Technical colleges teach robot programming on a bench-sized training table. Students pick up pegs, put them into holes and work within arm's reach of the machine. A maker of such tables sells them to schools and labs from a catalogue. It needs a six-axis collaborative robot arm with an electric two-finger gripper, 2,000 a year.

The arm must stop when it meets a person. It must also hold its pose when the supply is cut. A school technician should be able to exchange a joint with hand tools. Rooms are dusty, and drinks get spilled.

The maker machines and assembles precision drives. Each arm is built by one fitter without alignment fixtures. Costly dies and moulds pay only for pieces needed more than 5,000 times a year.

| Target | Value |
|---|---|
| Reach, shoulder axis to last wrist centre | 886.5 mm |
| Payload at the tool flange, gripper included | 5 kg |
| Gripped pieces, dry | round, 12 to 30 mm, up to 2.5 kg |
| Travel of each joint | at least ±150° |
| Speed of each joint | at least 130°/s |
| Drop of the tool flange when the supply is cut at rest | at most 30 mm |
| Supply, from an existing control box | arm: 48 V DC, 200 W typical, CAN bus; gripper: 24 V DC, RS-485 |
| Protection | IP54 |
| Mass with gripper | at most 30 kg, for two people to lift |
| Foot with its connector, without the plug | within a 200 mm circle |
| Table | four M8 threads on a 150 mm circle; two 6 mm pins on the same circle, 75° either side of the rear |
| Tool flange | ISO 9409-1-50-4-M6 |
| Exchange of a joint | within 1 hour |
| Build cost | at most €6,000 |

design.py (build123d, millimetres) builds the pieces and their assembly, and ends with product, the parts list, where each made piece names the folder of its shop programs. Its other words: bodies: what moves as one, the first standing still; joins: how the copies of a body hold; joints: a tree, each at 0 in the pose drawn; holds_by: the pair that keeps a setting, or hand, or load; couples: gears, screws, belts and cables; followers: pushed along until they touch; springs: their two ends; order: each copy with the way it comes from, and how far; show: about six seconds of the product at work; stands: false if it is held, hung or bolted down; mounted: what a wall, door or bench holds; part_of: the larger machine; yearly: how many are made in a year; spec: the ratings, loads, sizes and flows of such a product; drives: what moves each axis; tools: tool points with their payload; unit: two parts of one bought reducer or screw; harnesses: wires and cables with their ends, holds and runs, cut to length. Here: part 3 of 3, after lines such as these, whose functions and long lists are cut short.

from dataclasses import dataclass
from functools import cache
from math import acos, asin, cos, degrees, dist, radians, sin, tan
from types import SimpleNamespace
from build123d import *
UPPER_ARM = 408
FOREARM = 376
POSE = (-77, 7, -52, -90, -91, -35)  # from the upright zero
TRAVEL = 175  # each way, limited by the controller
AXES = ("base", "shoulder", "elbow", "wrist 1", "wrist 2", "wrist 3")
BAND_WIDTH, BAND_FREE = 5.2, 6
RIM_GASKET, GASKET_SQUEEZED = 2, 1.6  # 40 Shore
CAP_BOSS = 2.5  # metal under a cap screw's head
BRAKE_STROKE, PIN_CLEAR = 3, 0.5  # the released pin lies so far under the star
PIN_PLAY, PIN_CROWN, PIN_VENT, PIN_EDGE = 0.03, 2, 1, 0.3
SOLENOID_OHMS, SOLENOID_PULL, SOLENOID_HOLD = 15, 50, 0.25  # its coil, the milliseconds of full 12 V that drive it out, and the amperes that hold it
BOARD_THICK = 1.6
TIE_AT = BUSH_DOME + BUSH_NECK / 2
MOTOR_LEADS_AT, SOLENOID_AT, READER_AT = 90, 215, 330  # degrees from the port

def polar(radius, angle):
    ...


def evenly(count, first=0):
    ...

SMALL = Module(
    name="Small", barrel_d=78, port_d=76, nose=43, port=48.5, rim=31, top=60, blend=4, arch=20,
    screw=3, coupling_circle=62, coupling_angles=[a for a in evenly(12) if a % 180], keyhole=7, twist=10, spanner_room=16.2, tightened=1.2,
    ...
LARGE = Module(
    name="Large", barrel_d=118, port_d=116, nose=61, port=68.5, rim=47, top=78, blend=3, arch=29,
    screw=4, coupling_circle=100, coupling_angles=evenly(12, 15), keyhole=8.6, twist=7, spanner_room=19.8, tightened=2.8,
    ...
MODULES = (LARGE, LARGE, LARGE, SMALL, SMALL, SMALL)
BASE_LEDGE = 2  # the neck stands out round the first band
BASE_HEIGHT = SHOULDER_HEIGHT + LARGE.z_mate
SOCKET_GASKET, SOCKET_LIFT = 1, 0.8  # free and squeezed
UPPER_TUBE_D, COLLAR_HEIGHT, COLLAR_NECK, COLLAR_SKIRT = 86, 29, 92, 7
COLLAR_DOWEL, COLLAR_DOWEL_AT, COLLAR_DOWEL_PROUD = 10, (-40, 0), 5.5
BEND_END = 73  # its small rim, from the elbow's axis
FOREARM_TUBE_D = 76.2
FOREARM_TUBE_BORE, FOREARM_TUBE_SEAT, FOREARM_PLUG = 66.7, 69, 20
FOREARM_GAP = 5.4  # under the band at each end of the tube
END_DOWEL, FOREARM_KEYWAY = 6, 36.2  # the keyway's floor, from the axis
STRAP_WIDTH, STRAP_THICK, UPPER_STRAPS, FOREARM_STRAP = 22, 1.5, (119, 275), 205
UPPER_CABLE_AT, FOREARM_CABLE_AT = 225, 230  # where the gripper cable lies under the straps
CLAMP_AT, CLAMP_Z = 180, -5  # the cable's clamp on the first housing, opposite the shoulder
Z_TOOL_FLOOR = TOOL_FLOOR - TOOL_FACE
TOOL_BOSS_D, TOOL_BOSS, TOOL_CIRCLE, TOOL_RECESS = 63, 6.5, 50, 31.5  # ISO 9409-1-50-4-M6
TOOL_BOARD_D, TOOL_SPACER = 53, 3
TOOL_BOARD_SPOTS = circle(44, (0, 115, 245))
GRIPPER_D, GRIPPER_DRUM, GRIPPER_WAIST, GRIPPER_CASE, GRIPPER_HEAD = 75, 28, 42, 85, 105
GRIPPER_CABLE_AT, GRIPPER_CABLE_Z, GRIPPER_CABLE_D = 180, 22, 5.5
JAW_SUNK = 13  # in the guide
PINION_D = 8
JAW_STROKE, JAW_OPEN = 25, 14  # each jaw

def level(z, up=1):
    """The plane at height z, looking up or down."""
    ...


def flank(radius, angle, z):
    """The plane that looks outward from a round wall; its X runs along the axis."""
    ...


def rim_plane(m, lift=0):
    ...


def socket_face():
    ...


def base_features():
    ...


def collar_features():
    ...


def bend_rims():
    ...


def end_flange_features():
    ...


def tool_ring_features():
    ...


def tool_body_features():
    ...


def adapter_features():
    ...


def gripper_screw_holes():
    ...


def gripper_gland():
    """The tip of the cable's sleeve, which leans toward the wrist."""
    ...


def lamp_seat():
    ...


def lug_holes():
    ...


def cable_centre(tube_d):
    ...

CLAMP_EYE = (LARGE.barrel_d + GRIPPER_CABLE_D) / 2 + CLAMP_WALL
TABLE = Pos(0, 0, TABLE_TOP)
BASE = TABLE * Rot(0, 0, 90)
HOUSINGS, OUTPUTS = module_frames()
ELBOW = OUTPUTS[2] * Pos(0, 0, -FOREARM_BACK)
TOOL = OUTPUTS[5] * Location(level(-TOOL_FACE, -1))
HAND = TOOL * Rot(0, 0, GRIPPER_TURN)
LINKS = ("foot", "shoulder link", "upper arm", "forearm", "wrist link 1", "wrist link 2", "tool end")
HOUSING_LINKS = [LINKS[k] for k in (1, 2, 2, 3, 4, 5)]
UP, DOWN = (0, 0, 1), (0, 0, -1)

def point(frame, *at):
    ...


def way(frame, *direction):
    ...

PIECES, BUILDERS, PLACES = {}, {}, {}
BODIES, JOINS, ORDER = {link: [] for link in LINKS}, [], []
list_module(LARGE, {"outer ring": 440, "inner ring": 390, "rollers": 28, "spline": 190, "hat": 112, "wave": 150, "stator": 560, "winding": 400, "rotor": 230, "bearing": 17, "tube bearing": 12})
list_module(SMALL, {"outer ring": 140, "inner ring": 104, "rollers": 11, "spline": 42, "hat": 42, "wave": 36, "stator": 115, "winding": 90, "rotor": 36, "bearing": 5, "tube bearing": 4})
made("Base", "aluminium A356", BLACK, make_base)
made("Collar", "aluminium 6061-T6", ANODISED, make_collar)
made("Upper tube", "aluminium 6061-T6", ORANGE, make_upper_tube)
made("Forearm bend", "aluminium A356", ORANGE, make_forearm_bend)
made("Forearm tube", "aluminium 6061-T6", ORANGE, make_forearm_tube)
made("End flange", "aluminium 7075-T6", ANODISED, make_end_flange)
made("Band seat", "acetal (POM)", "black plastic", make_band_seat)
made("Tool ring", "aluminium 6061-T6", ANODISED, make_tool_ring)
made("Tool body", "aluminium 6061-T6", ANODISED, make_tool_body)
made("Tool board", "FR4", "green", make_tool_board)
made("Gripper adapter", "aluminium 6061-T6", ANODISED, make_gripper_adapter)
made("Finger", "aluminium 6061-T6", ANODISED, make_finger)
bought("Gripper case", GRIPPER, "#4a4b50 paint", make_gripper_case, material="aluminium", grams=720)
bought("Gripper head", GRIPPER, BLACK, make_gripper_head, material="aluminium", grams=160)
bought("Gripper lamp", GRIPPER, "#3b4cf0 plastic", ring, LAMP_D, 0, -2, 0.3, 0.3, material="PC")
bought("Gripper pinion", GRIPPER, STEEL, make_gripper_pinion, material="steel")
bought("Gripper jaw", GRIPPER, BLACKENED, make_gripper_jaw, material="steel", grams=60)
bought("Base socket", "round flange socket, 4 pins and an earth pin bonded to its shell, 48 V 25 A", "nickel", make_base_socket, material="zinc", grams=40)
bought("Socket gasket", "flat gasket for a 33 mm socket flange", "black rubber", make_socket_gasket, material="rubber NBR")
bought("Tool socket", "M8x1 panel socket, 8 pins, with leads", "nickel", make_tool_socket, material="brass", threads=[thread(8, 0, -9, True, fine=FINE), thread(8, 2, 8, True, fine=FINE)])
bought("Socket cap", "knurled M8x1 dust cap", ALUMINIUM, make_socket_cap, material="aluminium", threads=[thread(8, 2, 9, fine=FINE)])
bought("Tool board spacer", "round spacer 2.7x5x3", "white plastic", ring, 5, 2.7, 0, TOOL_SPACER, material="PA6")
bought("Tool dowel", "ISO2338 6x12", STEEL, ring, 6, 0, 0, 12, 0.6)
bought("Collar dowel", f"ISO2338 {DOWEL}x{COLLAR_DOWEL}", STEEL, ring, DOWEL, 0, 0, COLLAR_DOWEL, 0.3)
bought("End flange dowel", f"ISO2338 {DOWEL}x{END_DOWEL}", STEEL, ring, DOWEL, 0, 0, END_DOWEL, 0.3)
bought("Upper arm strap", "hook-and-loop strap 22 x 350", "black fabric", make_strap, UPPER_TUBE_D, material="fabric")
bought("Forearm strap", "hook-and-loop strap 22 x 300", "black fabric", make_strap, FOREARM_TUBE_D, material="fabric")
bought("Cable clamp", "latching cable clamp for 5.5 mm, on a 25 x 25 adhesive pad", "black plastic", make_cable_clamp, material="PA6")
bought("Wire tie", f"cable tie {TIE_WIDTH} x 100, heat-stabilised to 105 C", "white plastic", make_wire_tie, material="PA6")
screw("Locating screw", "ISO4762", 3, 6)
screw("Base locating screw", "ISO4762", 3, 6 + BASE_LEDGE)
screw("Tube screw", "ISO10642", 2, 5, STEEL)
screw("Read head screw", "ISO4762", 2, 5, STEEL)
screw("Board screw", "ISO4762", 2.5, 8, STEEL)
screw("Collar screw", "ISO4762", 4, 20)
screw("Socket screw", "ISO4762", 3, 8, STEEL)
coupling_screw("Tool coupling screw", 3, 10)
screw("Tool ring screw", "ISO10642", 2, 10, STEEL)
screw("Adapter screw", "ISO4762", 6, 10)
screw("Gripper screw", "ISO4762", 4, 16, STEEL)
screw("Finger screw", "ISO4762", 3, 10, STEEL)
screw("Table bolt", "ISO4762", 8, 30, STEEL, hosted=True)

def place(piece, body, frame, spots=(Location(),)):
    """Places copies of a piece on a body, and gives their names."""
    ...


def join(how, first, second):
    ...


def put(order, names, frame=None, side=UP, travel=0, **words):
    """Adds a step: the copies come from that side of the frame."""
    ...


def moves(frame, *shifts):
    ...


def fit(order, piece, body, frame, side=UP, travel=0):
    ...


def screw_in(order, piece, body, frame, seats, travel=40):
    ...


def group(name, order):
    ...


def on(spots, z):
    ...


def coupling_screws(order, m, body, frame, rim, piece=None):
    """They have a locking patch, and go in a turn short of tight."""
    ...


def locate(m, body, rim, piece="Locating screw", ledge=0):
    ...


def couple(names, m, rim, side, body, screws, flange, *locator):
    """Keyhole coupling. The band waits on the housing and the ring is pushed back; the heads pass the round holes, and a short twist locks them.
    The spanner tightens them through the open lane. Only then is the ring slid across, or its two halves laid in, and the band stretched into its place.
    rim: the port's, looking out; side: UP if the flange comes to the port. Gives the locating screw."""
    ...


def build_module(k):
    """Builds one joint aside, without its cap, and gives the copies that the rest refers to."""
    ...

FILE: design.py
def build_upper_arm():
    collars = []
    for joint, end in zip(JOINTS[1:3], AXES[1:3]):
        order = []
        collar = fit(order, "Collar", "upper arm", joint.port)
        join("press", fit(order, "Collar dowel", "upper arm", joint.port * Pos(*COLLAR_DOWEL_AT, COLLAR_DOWEL_PROUD - COLLAR_DOWEL), DOWN, 15), collar)
        collars.append((group(f"{end} collar", order), collar, joint.port))
    order = []
    tube = fit(order, "Upper tube", "upper arm", JOINTS[1].port)
    for names, collar, rim in collars:
        put(order, names, rim, DOWN, 40)
        join("glue", collar, tube)
    return group("upper arm", order)


def build_forearm():
    order = []
    fit(order, "Forearm bend", "forearm", ELBOW)
    screws = [coupling_screws(order, m, "forearm", ELBOW, rim) for m, rim in zip((LARGE, SMALL), bend_rims())]
    bend, flanges, ends = group("forearm bend", order), [], []
    dowel, = end_flange_features()[-1].seats(FOREARM_KEYWAY - 0.3 - END_DOWEL - FOREARM_TUBE_SEAT / 2)
    for rim, end in zip((BEND_PORTS[1], JOINTS[3].port), AXES[2:4]):
        order = []
        flange = fit(order, "End flange", "forearm", rim)
        join("press", fit(order, "End flange dowel", "forearm", rim * dowel, UP, 10), flange)
        flanges.append((group(f"{end} end flange", order), flange, rim))
    order = []
    tube = fit(order, "Forearm tube", "forearm", BEND_PORTS[1] * Pos(0, 0, FOREARM_GAP))
    for names, flange, rim in flanges:
        put(order, names, rim, DOWN, 30)
        join("glue", flange, tube)
        band = place("Small band", "forearm", rim * Pos(0, 0, (FOREARM_GAP - BAND_WIDTH) / 2))
        join("press", band, flange)
        ends.append(SimpleNamespace(ring=[], band=band))
    return SimpleNamespace(bend=bend, screws=screws, tube=group("forearm tube", order), ends=ends)


def build_tool_end():
    order, at = [], OUTPUTS[5]
    fit(order, "Tool body", "tool end", at)
    fit(order, "Tool socket", "tool end", TOOL_SOCKET, UP, 15)
    fit(order, "Socket cap", "tool end", TOOL_SOCKET, UP, 15)
    screw_in(order, "Tool board spacer", "tool end", at, on(TOOL_BOARD_SPOTS, Z_TOOL_FLOOR))
    fit(order, "Tool board", "tool end", at * Pos(0, 0, Z_TOOL_FLOOR + TOOL_SPACER), UP, 30)
    screw_in(order, "Board screw", "tool end", at, on(TOOL_BOARD_SPOTS, Z_TOOL_FLOOR + TOOL_SPACER + BOARD_THICK))
    fit(order, "Tool ring", "tool end", at, UP, 20)
    screw_in(order, "Tool ring screw", "tool end", at, tool_ring_features()[0].seats(-0.1))
    screws = coupling_screws(order, SMALL, "tool end", at, level(SMALL.z_mate), "Tool coupling screw")
    return group("tool end", order), screws


def build_arm():
    """Upward from the base; gives the copy that finishes each coupling."""
    upper_arm, forearm, (tool_end, tool_screws) = build_upper_arm(), build_forearm(), build_tool_end()
    base_rim, tool_rim = BASE * Pos(0, 0, BASE_HEIGHT), OUTPUTS[5] * Pos(0, 0, SMALL.z_mate)
    fit(ORDER, "Base", "foot", BASE)
    fit(ORDER, "Socket gasket", "foot", BASE_SOCKET * Pos(0, 0, -SOCKET_LIFT / 2), UP, 30)
    fit(ORDER, "Base socket", "foot", BASE_SOCKET, UP, 30)
    screw_in(ORDER, "Socket screw", "foot", BASE, base_features()[3].seats(SOCKET_LIFT + 2.5))
    screw_in(ORDER, "Table bolt", "foot", BASE, base_features()[0].seats(), 70)
    screws = coupling_screws(ORDER, LARGE, "foot", BASE, level(BASE_HEIGHT))
    done = [couple(JOINTS[0].group, LARGE, base_rim, UP, "foot", screws, JOINTS[0], "Base locating screw", BASE_LEDGE)]
    done.append(couple(JOINTS[1].group, LARGE, JOINTS[0].port, UP, "shoulder link", JOINTS[0].screws, JOINTS[1]))
    for names, joint, side in ((upper_arm, JOINTS[1], UP), (JOINTS[2].group, JOINTS[2], DOWN)):
        put(ORDER, names, joint.port, side, 20)
        last = locate(LARGE, "upper arm", joint.port)
        seats = collar_features()[0].seats()
        for k, angle in enumerate(evenly(4)):
            put(ORDER, place("Collar screw", "upper arm", joint.port, seats[2 * k:2 * k + 2]), path=moves(joint.port, (0, 0, 60), (*polar(80, angle), 0)))
    done.append(last)
    couple(forearm.bend, LARGE, BEND_PORTS[0], DOWN, "forearm", forearm.screws[0], JOINTS[2])
    couple(forearm.tube, SMALL, BEND_PORTS[1], UP, "forearm", forearm.screws[1], forearm.ends[0])
    for k, flange in ((3, forearm.ends[1]), (4, JOINTS[3]), (5, JOINTS[4])):
        done.append(couple(JOINTS[k].group, SMALL, JOINTS[k].port, DOWN, HOUSING_LINKS[k], JOINTS[k].screws, flange))
    done.append(couple(tool_end, SMALL, tool_rim, DOWN, "tool end", tool_screws, JOINTS[5]))
    for m, axis, at, body in zip(MODULES, AXES, HOUSINGS, HOUSING_LINKS):
        order = []
        cap = fit(order, f"{m.name} cap", body, at)
        gasket = place(f"{m.name} cap gasket", body, at * Location(rim_plane(m, GASKET_SQUEEZED).offset(-RIM_GASKET)))
        join("glue", put(order, gasket, at, DOWN, 10), cap)
        put(ORDER, group(f"{axis} cap", order), at, UP, 50)
        screw_in(ORDER, f"{m.name} cap screw", body, at, on(m.pillar_spots, m.z_pillar_top + CAP_BOSS), 20)
    return done


def build_gripper():
    order = []
    adapter = fit(order, "Gripper adapter", "tool end", TOOL)
    join("press", fit(order, "Tool dowel", "tool end", TOOL * Pos(0, TOOL_CIRCLE / 2, -5), DOWN, 15), adapter)
    put(ORDER, group("gripper adapter", order), TOOL, UP, 20)
    screw_in(ORDER, "Adapter screw", "tool end", TOOL, adapter_features()[0].seats(), 25)
    unit = place("Gripper case", "tool end", HAND) + place("Gripper head", "tool end", HAND) + place("Gripper pinion", "pinion", HAND)
    unit += place("Gripper lamp", "tool end", HAND, lamp_seat().seats())
    put(ORDER, unit + [place("Gripper jaw", body, frame)[0] for body, frame in JAWS.items()], TOOL, UP, 20)
    screw_in(ORDER, "Gripper screw", "tool end", HAND, gripper_screw_holes().seats(), 120)
    for body, frame in JAWS.items():
        fit(ORDER, "Finger", body, frame, UP, 30)
        screw_in(ORDER, "Finger screw", body, frame, lug_holes().seats(), 20)
    for piece, body, tube, frame in STRAPS:
        join("tie", put(ORDER, place(piece, body, frame), in_place="wound"), [tube])  # closed on itself by hook and loop
    join("glue", fit(ORDER, "Cable clamp", HOUSING_LINKS[0], CABLE_CLAMP, (1, 0, 0), 20), ["Large housing-1"])


BEND_PORTS = [ELBOW * Location(rim) for rim in bend_rims()]
BASE_SOCKET = BASE * Location(socket_face().offset(SOCKET_LIFT))
TOOL_SOCKET = OUTPUTS[5] * tool_body_features()[4].seats()[0]
JAWS = {f"jaw {k + 1}": HAND * Rot(0, 0, 180 * k) * Pos(JAW_OPEN, 0, 0) for k in (0, 1)}
JOINTS = [build_module(k) for k in range(6)]
STRAPS = [("Upper arm strap", "upper arm", "Upper tube-1", HOUSINGS[1] * Location(flank(x, 0, 0)) * Rot(0, 0, UPPER_CABLE_AT)) for x in UPPER_STRAPS]
STRAPS.append(("Forearm strap", "forearm", "Forearm tube-1", ELBOW * Location(flank(FOREARM_STRAP, 0, 0)) * Rot(0, 0, FOREARM_CABLE_AT)))
CABLE_CLAMP = HOUSINGS[0] * Pos(0, 0, CLAMP_Z) * Rot(0, 0, CLAMP_AT)
TABLE_BOLTS = [f"Table bolt-{k}" for k in (1, 2, 3, 4)]
COUPLED = build_arm()
build_gripper()


# ================================================================ Wiring
# 48 V comes from the control box through the base socket and passes from board to board, with the twisted CAN pair beside it.
# The supply is earthed extra-low voltage: the socket's earth pin bonds the base, and one screw of each board bonds its housing to 0 V.
# The stop button and its contactor sit in the control box. The drives get half a second to stop; then the contactor cuts the 48 V and puts the
# braking resistor across the arm. Under 41.5 V each board's 12 V shuts off in hardware: the bridges stop and every brake pin rises.
# In fast motion the pins then skip: the energy stores that must first slow the motors are still missing.
# With two 100 V converters each drive board makes 12 V for its gate drivers and brake solenoid (J6), and 5 V for its output encoder chip, from which comes 3.3 V for controller and read head (J7);
# its three half bridges feed the motor (J5), 9 A rms in the large joints and 2.5 A in the small ones, and 14 A and 4.3 A for the half second of peak torque.
# To release a brake its transistor gives the solenoid a short pulse of the full 12 V, and then chops the current down to what holds the pin.
# The control box plans moves within 570 W, and its electronic breaker trips at 12 A, the rating of the AWG16 links; each wrist board fuses the thinner wires that leave it at 5 A.
# The tool board makes 24 V, 0.8 A for the tool socket. The gripper has a cable of its own outside the arm, with 24 V and RS-485.
LINK_POWER = [("AWG16", 12), ("AWG16", 10), ("AWG16", 7), ("AWG16", 4.5), ("AWG20", 3.5), ("AWG20", 2), ("AWG22", 0.5)]
SIGNAL_COLOURS = ("white", "brown", "green", "yellow", "grey", "pink", "blue", "red")


def plug(board, ref, **words):
    return {"board": board, "ref": ref, **words}


def leads(copy, frame, at, out, row, pitch, by="lead"):
    return {"on": copy, "by": by, "at": point(frame, *at), "out": way(frame, *out), "row": way(frame, *row), "pitch": pitch}


def hold(frame, at, along=UP, **words):
    return {"at": point(frame, *at), "along": way(frame, *along), **words}


def led(frame, *spots):
    return [point(frame, *spot) for spot in spots]


def twisted(*run):
    return {"via": list(run), "cover": "twisted"}


def through_joint(k):
    """From a board's inner plugs through the grommet and along the axis to the bush in the output."""
    m, at, joint = MODULES[k], HOUSINGS[k], JOINTS[k]
    top, bottom, bus = m.z_board_top + TIE_AT, m.z_face - TIE_AT, Vector(m.plugs["J4"][:2])
    power_length, bus_length = (42, 31) if m is SMALL else (43, 37)
    arch = [(-15, 15, top + 5), (-4, 4, top + 9)] if m is SMALL else [(-6, 0, top + 9)]
    return SimpleNamespace(
        ends={"inner power": plug(joint.board, "J2", out=way(at, *polar(1, m.plugs["J2"][2]), 0)), "inner bus": plug(joint.board, "J4", fitted_in_place=True)},
        holds={"grommet": hold(at, (0, 0, top), by=joint.grommet), "bush": hold(at, (0, 0, bottom), by=joint.bush)},
        runs=[["inner power", power_length, *led(at, *arch), "grommet"], twisted("inner bus", bus_length, *led(at, (bus.X / 2, bus.Y / 2, top + 9)), "grommet"),
              twisted("grommet", round(top - bottom + 2), "bush")],
        way_out=["bush"])


def through_port(k, tag="outer"):
    """From a board's outer plugs down the notches and through the window to the port."""
    m, at, joint = MODULES[k], HOUSINGS[k], JOINTS[k]
    shaft, bus, fork = m.room_d / 2 - 3.5, m.plugs["J3"], f"{tag} fork"
    power_length, bus_length = (22, 39) if m is SMALL else (31, 50)
    return SimpleNamespace(
        ends={f"{tag} power": plug(joint.board, "J1"), f"{tag} bus": plug(joint.board, "J3")},
        holds={fork: hold(at, (shaft, 0, m.z_cover_top + 4), body=HOUSING_LINKS[k])},
        runs=[[f"{tag} power", power_length, fork], twisted(f"{tag} bus", bus_length, *led(at, ((bus[0] + shaft) / 2, bus[1] / 2, m.z_board_top + 12), (shaft, -2, m.z_board_top)), fork)],
        way_out=[fork, *led(at, (shaft, 0, m.z_deck), (shaft + 3, 0, 3))])


def link_harness(name, k, after, first, last, length, between=()):
    """Power and bus from one board or socket to the next."""
    (power_a, bus_a), (power_b, bus_b), (size, amps) = first.ends, last.ends, LINK_POWER[k]
    trunk = twisted(first.way_out[0], length, *first.way_out[1:], *between, *last.way_out[::-1])
    return {"name": name, "after": after, "ends": first.ends | last.ends, "holds": first.holds | last.holds, "runs": [*first.runs, trunk, *last.runs],
            "wires": [["+48V_FUSED>+48V" if k > 3 else "+48V", f"{power_a}.1", f"{power_b}.1", f"{size} PTFE flex red", amps], ["GND", f"{power_a}.2", f"{power_b}.2", f"{size} PTFE flex black", amps],
                      ["CAN_H", f"{bus_a}.1", f"{bus_b}.1", "AWG26 PTFE flex blue", 0.05], ["CAN_L", f"{bus_a}.2", f"{bus_b}.2", "AWG26 PTFE flex white", 0.05]]}


def lead_harness(name, laid_after, source, board, ref, nets, size, colours, amps, length, spots=(), **at_plug):
    """The leads that a bought unit comes with, to their plug on a board."""
    return {"name": name, "after": laid_after, "ends": {"unit": source, "board": plug(board, ref, **at_plug)}, "runs": [["unit", length, *spots, "board"]],
            "wires": [[net, f"unit.{pin}", f"board.{pin}", f"{size} PTFE {colour}", amps] for pin, (net, colour) in enumerate(zip(nets, colours), 1)]}

def joint_harnesses(k):
    m, at, joint, axis = MODULES[k], HOUSINGS[k], JOINTS[k], AXES[k]
    motor = leads(joint.winding, at, (0, m.stator_d / 2 - 2, m.z_stack_back + m.winding / 2), (0, 1, 0), (-1, 0, 0), 2)
    x, y = polar(m.solenoid_r, SOLENOID_AT)
    brake = leads(joint.solenoid, at, (x, y + m.solenoid_d / 2, m.z_cover_top + m.solenoid_h - 3), (0, 1, 0), (1, 0, 0), 1.2)
    reader = leads(joint.reader, at * Rot(0, 0, READER_AT), (m.motor_ring / 2 + 4.5, 0, m.z_cover_top + 5.5), UP, (1, 0, 0), 1)
    # All three have the slack to be plugged in while the board is held clear of the pillars. The motor's lies between two ribs, the others' in loops on the brake cover.
    pocket = m.room_d / 2 - 4
    lengths = (72, 62, 62) if m is SMALL else (74, 68, 72)
    loops = ([(-19, 2, 4), (-21, 11, 3), (-28, 9, 4), (-24, -3, 10)], [(15, -17, 9), (22, -22, 8), (28, -14, 8), (23, -4, 11)]) if m is SMALL else (
        [(-32, -2, 8), (-42, 6, 6), (-48, -2, 9), (-38, -6, 15)], [(25, -21, 12), (36, -22, 12), (39, -11, 13), (27, -3, 16)])
    brake_loop, reader_loop = (led(at * Pos(0, 0, m.z_cover_top), *loop) for loop in loops)
    return [
        lead_harness(f"{axis} motor", joint.stator, motor, joint.board, "J5", "UVW", "AWG22" if m is SMALL else "AWG16", ("red", "yellow", "blue"), m.motor_amps, lengths[0],
                     led(at, (-4, pocket, m.z_stack_back - 6), (0, pocket, m.z_stack_back - 14), (4, pocket, m.z_stack_back - 4), (0, pocket, m.z_cover)), fitted_in_place=True),
        lead_harness(f"{axis} brake", joint.solenoid, brake, joint.board, "J6", ("+12V", "BRAKE"), "AWG28", ("red", "black"), SOLENOID_HOLD, lengths[1], brake_loop),
        lead_harness(f"{axis} encoder", joint.reader, reader, joint.board, "J7", ("+3V3", "GND", "ENC_A", "ENC_B", "ENC_Z"), "AWG30", ("red", "black", *SIGNAL_COLOURS), 0.03, lengths[2], reader_loop),
    ]


def base_link():
    """Soldered to the socket on the bench and fed in through the socket's hole; its other end goes up the first joint as that is set on."""
    socket = SimpleNamespace(
        ends={name: leads("Base socket-1", BASE_SOCKET, (x, 0, -12), DOWN, (0, 1, 0), 6, "solder") for name, x in (("socket power", -3), ("socket bus", 3))},
        holds={"socket fork": hold(BASE_SOCKET, (0, 0, -40))}, runs=[["socket power", 29, "socket fork"], twisted("socket bus", 29, "socket fork")], way_out=["socket fork"])
    joint = through_joint(0)
    for spot in (*joint.ends.values(), *joint.holds.values()):
        spot["after"] = COUPLED[0]
    return link_harness("Base link", 0, "Base socket-1", socket, joint, 60)


def tool_link():
    """Long enough to be plugged in with the tool end held 45 mm off; the slack lies in two loops over the tool board."""
    loop = [(8, 10, -66), (19, 8, -65), (20, -6, -65), (8, -8, -68)]
    bus = twisted("bush", 75, *led(OUTPUTS[5] * Rot(0, 0, 180), *loop), "tool bus")
    board = SimpleNamespace(ends={"tool power": plug("Tool board-1", "J1"), "tool bus": plug("Tool board-1", "J2")}, holds={}, runs=[bus], way_out=["tool power"])
    return link_harness("Tool link", 6, COUPLED[5], through_joint(5), board, 75, led(OUTPUTS[5], *loop))


def gripper_cable():
    """In loops past the joints, under the straps and through a clamp between shoulder and base, so that each of these joints has a loop of its own; then through the table to the control box.
    The first loop is long enough to wind round all three wrist joints at the ends of their travel."""
    cores = zip(("RS485_A", "RS485_B", "+24V", "GND"), SIGNAL_COLOURS, (0.05, 0.05, 1, 1))
    gland = HAND * gripper_gland()
    straps = (("lower strap", "Upper arm strap-1", UPPER_TUBE_D), ("upper strap", "Upper arm strap-2", UPPER_TUBE_D), ("forearm strap", "Forearm strap-1", FOREARM_TUBE_D))
    return {
        "name": "Gripper cable",
        "ends": {"gripper": {"on": "Gripper case-1", "by": "lead", "at": point(gland, 0, 0, 0), "out": way(gland, *UP)},
                 "control box": {"by": "open", "body": "foot", "at": point(TABLE, 50, 140, 0), "out": [0.4, 0, 1]}},
        "holds": {**{name: hold(frame, (cable_centre(tube_d), 0, 0), by=copy) for (name, copy, tube_d), (*_, frame) in zip(straps, STRAPS)},
                  "clamp": hold(CABLE_CLAMP, (CLAMP_EYE, 0, 0), by="Cable clamp-1")},
        "runs": [["gripper", 790, *led(TABLE, (-175, -270, 890), (-210, -340, 800), (-195, -345, 700), (-130, -265, 690), (-60, -175, 745)), point(STRAPS[2][3], 50, 0, 60), "forearm strap"],
                 ["forearm strap", 440, *led(TABLE, (20, 60, 590), (-80, 115, 520)), "upper strap"],
                 ["upper strap", UPPER_STRAPS[1] - UPPER_STRAPS[0] + 0.5, "lower strap"],
                 ["lower strap", 450, *led(HOUSINGS[0], (100, -80, 50), (30, -120, 30), (-45, -95, 65), (-72, -25, 55)), "clamp"],
                 ["clamp", 450, *led(TABLE, (105, 10, 65), (185, 45, 65), (185, 125, 95), (105, 155, 80)), "control box"]],
        "cables": [{"kind": "4x0.25 robot cable", "d": GRIPPER_CABLE_D, "from": "gripper", "to": "control box",
                    "cores": [[net, str(pin), str(pin), colour, amps] for pin, (net, colour, amps) in enumerate(cores, 1)]}],
    }


HARNESSES = [
    base_link(),
    link_harness("Shoulder link", 1, COUPLED[1], through_port(0), through_joint(1), 52),
    link_harness("Upper arm link", 2, COUPLED[2], through_port(1, "shoulder"), through_port(2, "elbow"), 400, led(HOUSINGS[1], (LARGE.port, 0, 0), (UPPER_ARM - LARGE.port, 0, 0))),
    link_harness("Forearm link", 3, COUPLED[3], through_joint(2), through_port(3), 415, led(ELBOW, (15, 0, 15), (BEND_END, 0, 0), (FOREARM - SMALL.port, 0, 0))),
    link_harness("Wrist link 1", 4, COUPLED[4], through_joint(3), through_port(4), 40),
    link_harness("Wrist link 2", 5, COUPLED[5], through_joint(4), through_port(5), 40),
    tool_link(),
    *[harness for k in range(6) for harness in joint_harnesses(k)],
    lead_harness("Tool socket", "Tool board-1", leads("Tool socket-1", TOOL_SOCKET, (0, 0, -9), DOWN, (0, 1, 0), 0.8), "Tool board-1", "J3",
                 ("GND", "+24V", "DO0", "DO1", "DI0", "DI1", "AI0", "AI1"), "AWG28", SIGNAL_COLOURS, 0.8, 18, fitted_in_place=True),
    gripper_cable(),
]


PEG_GRIP = 6


def move(seconds, angles=POSE, opening=JAW_OPEN):
    return {"move": {**{axis: angle - drawn for axis, angle, drawn in zip(AXES, angles, POSE)}, "jaw 1": opening - JAW_OPEN}, "seconds": seconds}


def tool_down(base, shoulder, elbow, roll):
    return (base, shoulder, elbow, shoulder + elbow + 90, -90, roll)


SHOW = [
    move(1.8, tool_down(-100, -8, -98, 10), JAW_STROKE),
    move(0.7, tool_down(-100, -22, -111, 10), JAW_STROKE),
    move(0.5, tool_down(-100, -22, -111, 10), PEG_GRIP),
    move(0.6, tool_down(-100, -8, -98, 10), PEG_GRIP),
    move(1.2, tool_down(-40, -8, -98, -170), PEG_GRIP),
    move(0.6, tool_down(-40, -22, -111, -170), PEG_GRIP),
    move(0.5, tool_down(-40, -22, -111, -170), JAW_STROKE),
    move(1.0, (-55, 0, -80, -30, -20, -100), JAW_STROKE),
    move(1.0),
]


def copies(piece):
    builder, sizes = BUILDERS[piece]
    shape = builder(*sizes)
    return [frame * shape for frame in PLACES[piece]]


if __name__ == "__main__":
    assembly = Compound(children=[
        *copies("Large housing"),  # Large housing
        *copies("Large cap"),  # Large cap
        *copies("Large cap gasket"),  # Large cap gasket
        *copies("Large output flange"),  # Large output flange
        *copies("Large cable tube"),  # Large cable tube
        *copies("Large wire bush"),  # Large wire bush
        *copies("Large sliding ring"),  # Large sliding ring
        *copies("Large band"),  # Large band
        *copies("Large front plate"),  # Large front plate
        *copies("Large rear plate"),  # Large rear plate
        *copies("Large brake cover"),  # Large brake cover
        *copies("Large motor shaft"),  # Large motor shaft
        *copies("Large brake hub"),  # Large brake hub
        *copies("Large brake star"),  # Large brake star
        *copies("Large preload ring"),  # Large preload ring
        *copies("Large drive board"),  # Large drive board
        *copies("Large wire grommet"),  # Large wire grommet
        *copies("Large roller outer ring"),  # Large roller outer ring
        *copies("Large roller inner ring"),  # Large roller inner ring
        *copies("Large crossed rollers"),  # Large crossed rollers
        *copies("Large output seal"),  # Large output seal
        *copies("Large circular spline"),  # Large circular spline
        *copies("Large flexspline"),  # Large flexspline
        *copies("Large wave generator"),  # Large wave generator
        *copies("Large stator"),  # Large stator
        *copies("Large winding"),  # Large winding
        *copies("Large rotor"),  # Large rotor
        *copies("Large bearing inner ring"),  # Large bearing inner ring
        *copies("Large bearing outer ring"),  # Large bearing outer ring
        *copies("Large shaft seal"),  # Large shaft seal
        *copies("Large wave washer"),  # Large wave washer
        *copies("Large slip spring"),  # Large slip spring
        *copies("Large circlip"),  # Large circlip
        *copies("Large brake circlip"),  # Large brake circlip
        *copies("Large bearing circlip"),  # Large bearing circlip
        *copies("Large friction lining"),  # Large friction lining
        *copies("Large hub key"),  # Large hub key
        *copies("Large nose seal"),  # Large nose seal
        *copies("Large tube bearing inner ring"),  # Large tube bearing inner ring
        *copies("Large tube bearing outer ring"),  # Large tube bearing outer ring
        *copies("Large front O-ring"),  # Large front O-ring
        *copies("Large rear O-ring"),  # Large rear O-ring
        *copies("Large brake solenoid"),  # Large brake solenoid
        *copies("Large brake pin"),  # Large brake pin
        *copies("Large pin spring"),  # Large pin spring
        *copies("Large pin guide"),  # Large pin guide
        *copies("Large solenoid plunger"),  # Large solenoid plunger
        *copies("Large motor encoder ring"),  # Large motor encoder ring
        *copies("Large read head"),  # Large read head
        *copies("Large output encoder ring"),  # Large output encoder ring
        *copies("Large cap pillar"),  # Large cap pillar
        *copies("Large board spacer"),  # Large board spacer
        *copies("Large coupling screw"),  # Large coupling screw
        *copies("Large gear screw"),  # Large gear screw
        *copies("Large flange screw"),  # Large flange screw
        *copies("Large cover screw"),  # Large cover screw
        *copies("Large cap screw"),  # Large cap screw
        *copies("Small housing"),  # Small housing
        *copies("Small cap"),  # Small cap
        *copies("Small cap gasket"),  # Small cap gasket
        *copies("Small output flange"),  # Small output flange
        *copies("Small cable tube"),  # Small cable tube
        *copies("Small wire bush"),  # Small wire bush
        *copies("Small sliding ring"),  # Small sliding ring
        *copies("Small band"),  # Small band
        *copies("Small front plate"),  # Small front plate
        *copies("Small rear plate"),  # Small rear plate
        *copies("Small brake cover"),  # Small brake cover
        *copies("Small motor shaft"),  # Small motor shaft
        *copies("Small brake hub"),  # Small brake hub
        *copies("Small brake star"),  # Small brake star
        *copies("Small preload ring"),  # Small preload ring
        *copies("Small drive board"),  # Small drive board
        *copies("Small wire grommet"),  # Small wire grommet
        *copies("Small roller outer ring"),  # Small roller outer ring
        *copies("Small roller inner ring"),  # Small roller inner ring
        *copies("Small crossed rollers"),  # Small crossed rollers
        *copies("Small output seal"),  # Small output seal
        *copies("Small circular spline"),  # Small circular spline
        *copies("Small flexspline"),  # Small flexspline
        *copies("Small wave generator"),  # Small wave generator
        *copies("Small stator"),  # Small stator
        *copies("Small winding"),  # Small winding
        *copies("Small rotor"),  # Small rotor
        *copies("Small bearing inner ring"),  # Small bearing inner ring
        *copies("Small bearing outer ring"),  # Small bearing outer ring
        *copies("Small shaft seal"),  # Small shaft seal
        *copies("Small wave washer"),  # Small wave washer
        *copies("Small slip spring"),  # Small slip spring
        *copies("Small circlip"),  # Small circlip
        *copies("Small brake circlip"),  # Small brake circlip
        *copies("Small bearing circlip"),  # Small bearing circlip
        *copies("Small friction lining"),  # Small friction lining
        *copies("Small hub key"),  # Small hub key
        *copies("Small nose seal"),  # Small nose seal
        *copies("Small tube bearing inner ring"),  # Small tube bearing inner ring
        *copies("Small tube bearing outer ring"),  # Small tube bearing outer ring
        *copies("Small front O-ring"),  # Small front O-ring
        *copies("Small rear O-ring"),  # Small rear O-ring
        *copies("Small brake solenoid"),  # Small brake solenoid
        *copies("Small brake pin"),  # Small brake pin
        *copies("Small pin spring"),  # Small pin spring
        *copies("Small pin guide"),  # Small pin guide
        *copies("Small solenoid plunger"),  # Small solenoid plunger
        *copies("Small motor encoder ring"),  # Small motor encoder ring
        *copies("Small read head"),  # Small read head
        *copies("Small output encoder ring"),  # Small output encoder ring
        *copies("Small cap pillar"),  # Small cap pillar
        *copies("Small board spacer"),  # Small board spacer
        *copies("Small coupling screw"),  # Small coupling screw
        *copies("Small gear screw"),  # Small gear screw
        *copies("Small flange screw"),  # Small flange screw
        *copies("Small cover screw"),  # Small cover screw
        *copies("Small cap screw"),  # Small cap screw
        *copies("Base"),  # Base
        *copies("Collar"),  # Collar
        *copies("Upper tube"),  # Upper tube
        *copies("Forearm bend"),  # Forearm bend
        *copies("Forearm tube"),  # Forearm tube
        *copies("End flange"),  # End flange
        *copies("Band seat"),  # Band seat
        *copies("Tool ring"),  # Tool ring
        *copies("Tool body"),  # Tool body
        *copies("Tool board"),  # Tool board
        *copies("Gripper adapter"),  # Gripper adapter
        *copies("Finger"),  # Finger
        *copies("Gripper case"),  # Gripper case
        *copies("Gripper head"),  # Gripper head
        *copies("Gripper lamp"),  # Gripper lamp
        *copies("Gripper pinion"),  # Gripper pinion
        *copies("Gripper jaw"),  # Gripper jaw
        *copies("Base socket"),  # Base socket
        *copies("Socket gasket"),  # Socket gasket
        *copies("Tool socket"),  # Tool socket
        *copies("Socket cap"),  # Socket cap
        *copies("Tool board spacer"),  # Tool board spacer
        *copies("Tool dowel"),  # Tool dowel
        *copies("Collar dowel"),  # Collar dowel
        *copies("End flange dowel"),  # End flange dowel
        *copies("Upper arm strap"),  # Upper arm strap
        *copies("Forearm strap"),  # Forearm strap
        *copies("Cable clamp"),  # Cable clamp
        *copies("Wire tie"),  # Wire tie
        *copies("Locating screw"),  # Locating screw
        *copies("Base locating screw"),  # Base locating screw
        *copies("Tube screw"),  # Tube screw
        *copies("Read head screw"),  # Read head screw
        *copies("Board screw"),  # Board screw
        *copies("Collar screw"),  # Collar screw
        *copies("Socket screw"),  # Socket screw
        *copies("Tool coupling screw"),  # Tool coupling screw
        *copies("Tool ring screw"),  # Tool ring screw
        *copies("Adapter screw"),  # Adapter screw
        *copies("Gripper screw"),  # Gripper screw
        *copies("Finger screw"),  # Finger screw
        *copies("Table bolt"),  # Table bolt
    ])

product = {
    "name": "Six-axis collaborative robot arm with gripper",
    "yearly": 2000,
    "pieces": PIECES,
    "bodies": BODIES,
    "joins": JOINS,
    "joints": [
        # Each axis has its whole range. Where distant links would meet (elbow folded, tool across the forearm), the controller stops short.
        *[{"name": axis, "type": "hinge", "on": LINKS[k], "moves": LINKS[k + 1], "at": point(HOUSINGS[k], 0, 0, MODULES[k].z_rollers), "axis": way(HOUSINGS[k], *UP),
           "range": [-TRAVEL - POSE[k], TRAVEL - POSE[k]]} for k, axis in enumerate(AXES)],
        *[{"name": f"{axis} rotor", "type": "hinge", "on": HOUSING_LINKS[k], "moves": f"{axis} rotor", "at": point(HOUSINGS[k], 0, 0, MODULES[k].z_front_bearing),
           "axis": way(HOUSINGS[k], *UP)} for k, axis in enumerate(AXES)],
        # A star turns with its rotor, and slips only when the pin stops it.
        *[{"name": f"{axis} slip", "type": "hinge", "on": f"{axis} rotor", "moves": f"{axis} brake star", "at": point(HOUSINGS[k], 0, 0, MODULES[k].z_star),
           "axis": way(HOUSINGS[k], *UP), "holds_by": [JOINTS[k].lining, JOINTS[k].star]} for k, axis in enumerate(AXES)],
        # Current holds a plunger out, and with it the brake pin under the star; without current the pin's spring pushes both back.
        *[{"name": f"{axis} solenoid", "type": "slide", "on": HOUSING_LINKS[k], "moves": f"{axis} plunger", "at": point(JOINTS[k].solenoid_seat, 0, 0, 0),
           "axis": way(HOUSINGS[k], *UP), "range": [0, BRAKE_STROKE], "holds_by": [JOINTS[k].solenoid, JOINTS[k].plunger]} for k, axis in enumerate(AXES)],
        *[{"name": f"{axis} brake", "type": "slide", "on": HOUSING_LINKS[k], "moves": f"{axis} brake pin", "at": point(JOINTS[k].pin_axis, 0, 0, MODULES[k].z_guide_top),
           "axis": way(HOUSINGS[k], *UP), "range": [0, BRAKE_STROKE]} for k, axis in enumerate(AXES)],
        *[{"name": jaw, "type": "slide", "on": "tool end", "moves": jaw, "at": point(frame, 0, 0, GRIPPER_HEAD - JAW_SUNK), "axis": way(frame, 1, 0, 0),
           "range": [-JAW_OPEN, JAW_STROKE - JAW_OPEN]} for jaw, frame in JAWS.items()],
        {"name": "pinion", "type": "hinge", "on": "tool end", "moves": "pinion", "at": point(TOOL, 0, 0, GRIPPER_CASE + 4), "axis": way(TOOL, *DOWN)},
    ],
    # The first two joints carry their housing on the link that moves, so their rotors turn the other way.
    "couples": [
        *[{"follows": f"{axis} rotor", "drive": axis, "ratio": MODULES[k].ratio * (-1 if k < 2 else 1), "between": [JOINTS[k].wave, JOINTS[k].hat if k < 2 else JOINTS[k].spline], "unit": True} for k, axis in enumerate(AXES)],
        {"follows": "pinion", "drive": "jaw 1", "ratio": degrees(2 / PINION_D), "between": ["Gripper pinion-1", "Gripper jaw-1"], "unit": True},
        {"follows": "jaw 2", "drive": "pinion", "ratio": radians(PINION_D / 2), "between": ["Gripper jaw-2", "Gripper pinion-1"], "unit": True},
    ],
    "followers": [{"joint": f"{axis} brake", "between": [joint.pin, joint.plunger], "toward": 1} for axis, joint in zip(AXES, JOINTS)],
    "springs": [{"copy": joint.spring, "from": [body, point(joint.pin_axis, 0, 0, m.z_pin_floor)], "to": [f"{axis} brake pin", point(joint.pin_axis, 0, 0, m.z_pin_top - PIN_CROWN)]}
                for axis, joint, m, body in zip(AXES, JOINTS, MODULES, HOUSING_LINKS)],
    "drives": [
        *[{"joint": axis, "by": [joint.stator, joint.rotor], "rated": m.rated, "peak": m.peak, "speed": m.speed, "brake": True} for axis, joint, m in zip(AXES, JOINTS, MODULES)],
        {"joint": "jaw 1", "by": ["Gripper case-1", "Gripper pinion-1"], "rated": 140, "peak": 140, "speed": 40, "brake": True},
    ],
    "tools": [{"on": "Tool body-1", "at": point(TOOL, 0, 0, 0), "payload_kg": 5}],  # the gripper counts toward it; its bare fingers are for dry work to 3 kg
    "harnesses": HARNESSES,
    "order": ORDER,
    "show": SHOW,
    "stands": False,
    "mounted": ["Base-1", *TABLE_BOLTS],
    "part_of": "robot training table",
    # 24 kg of arm and 1.2 kg of gripper, adapter and fingers
    "spec": {"grams": 25200, "volts": 48, "watts": 200, "ip": 54, "mates": [["Tool body-1", "PCD 50"], ["Base-1", "PCD 150"]]},
}
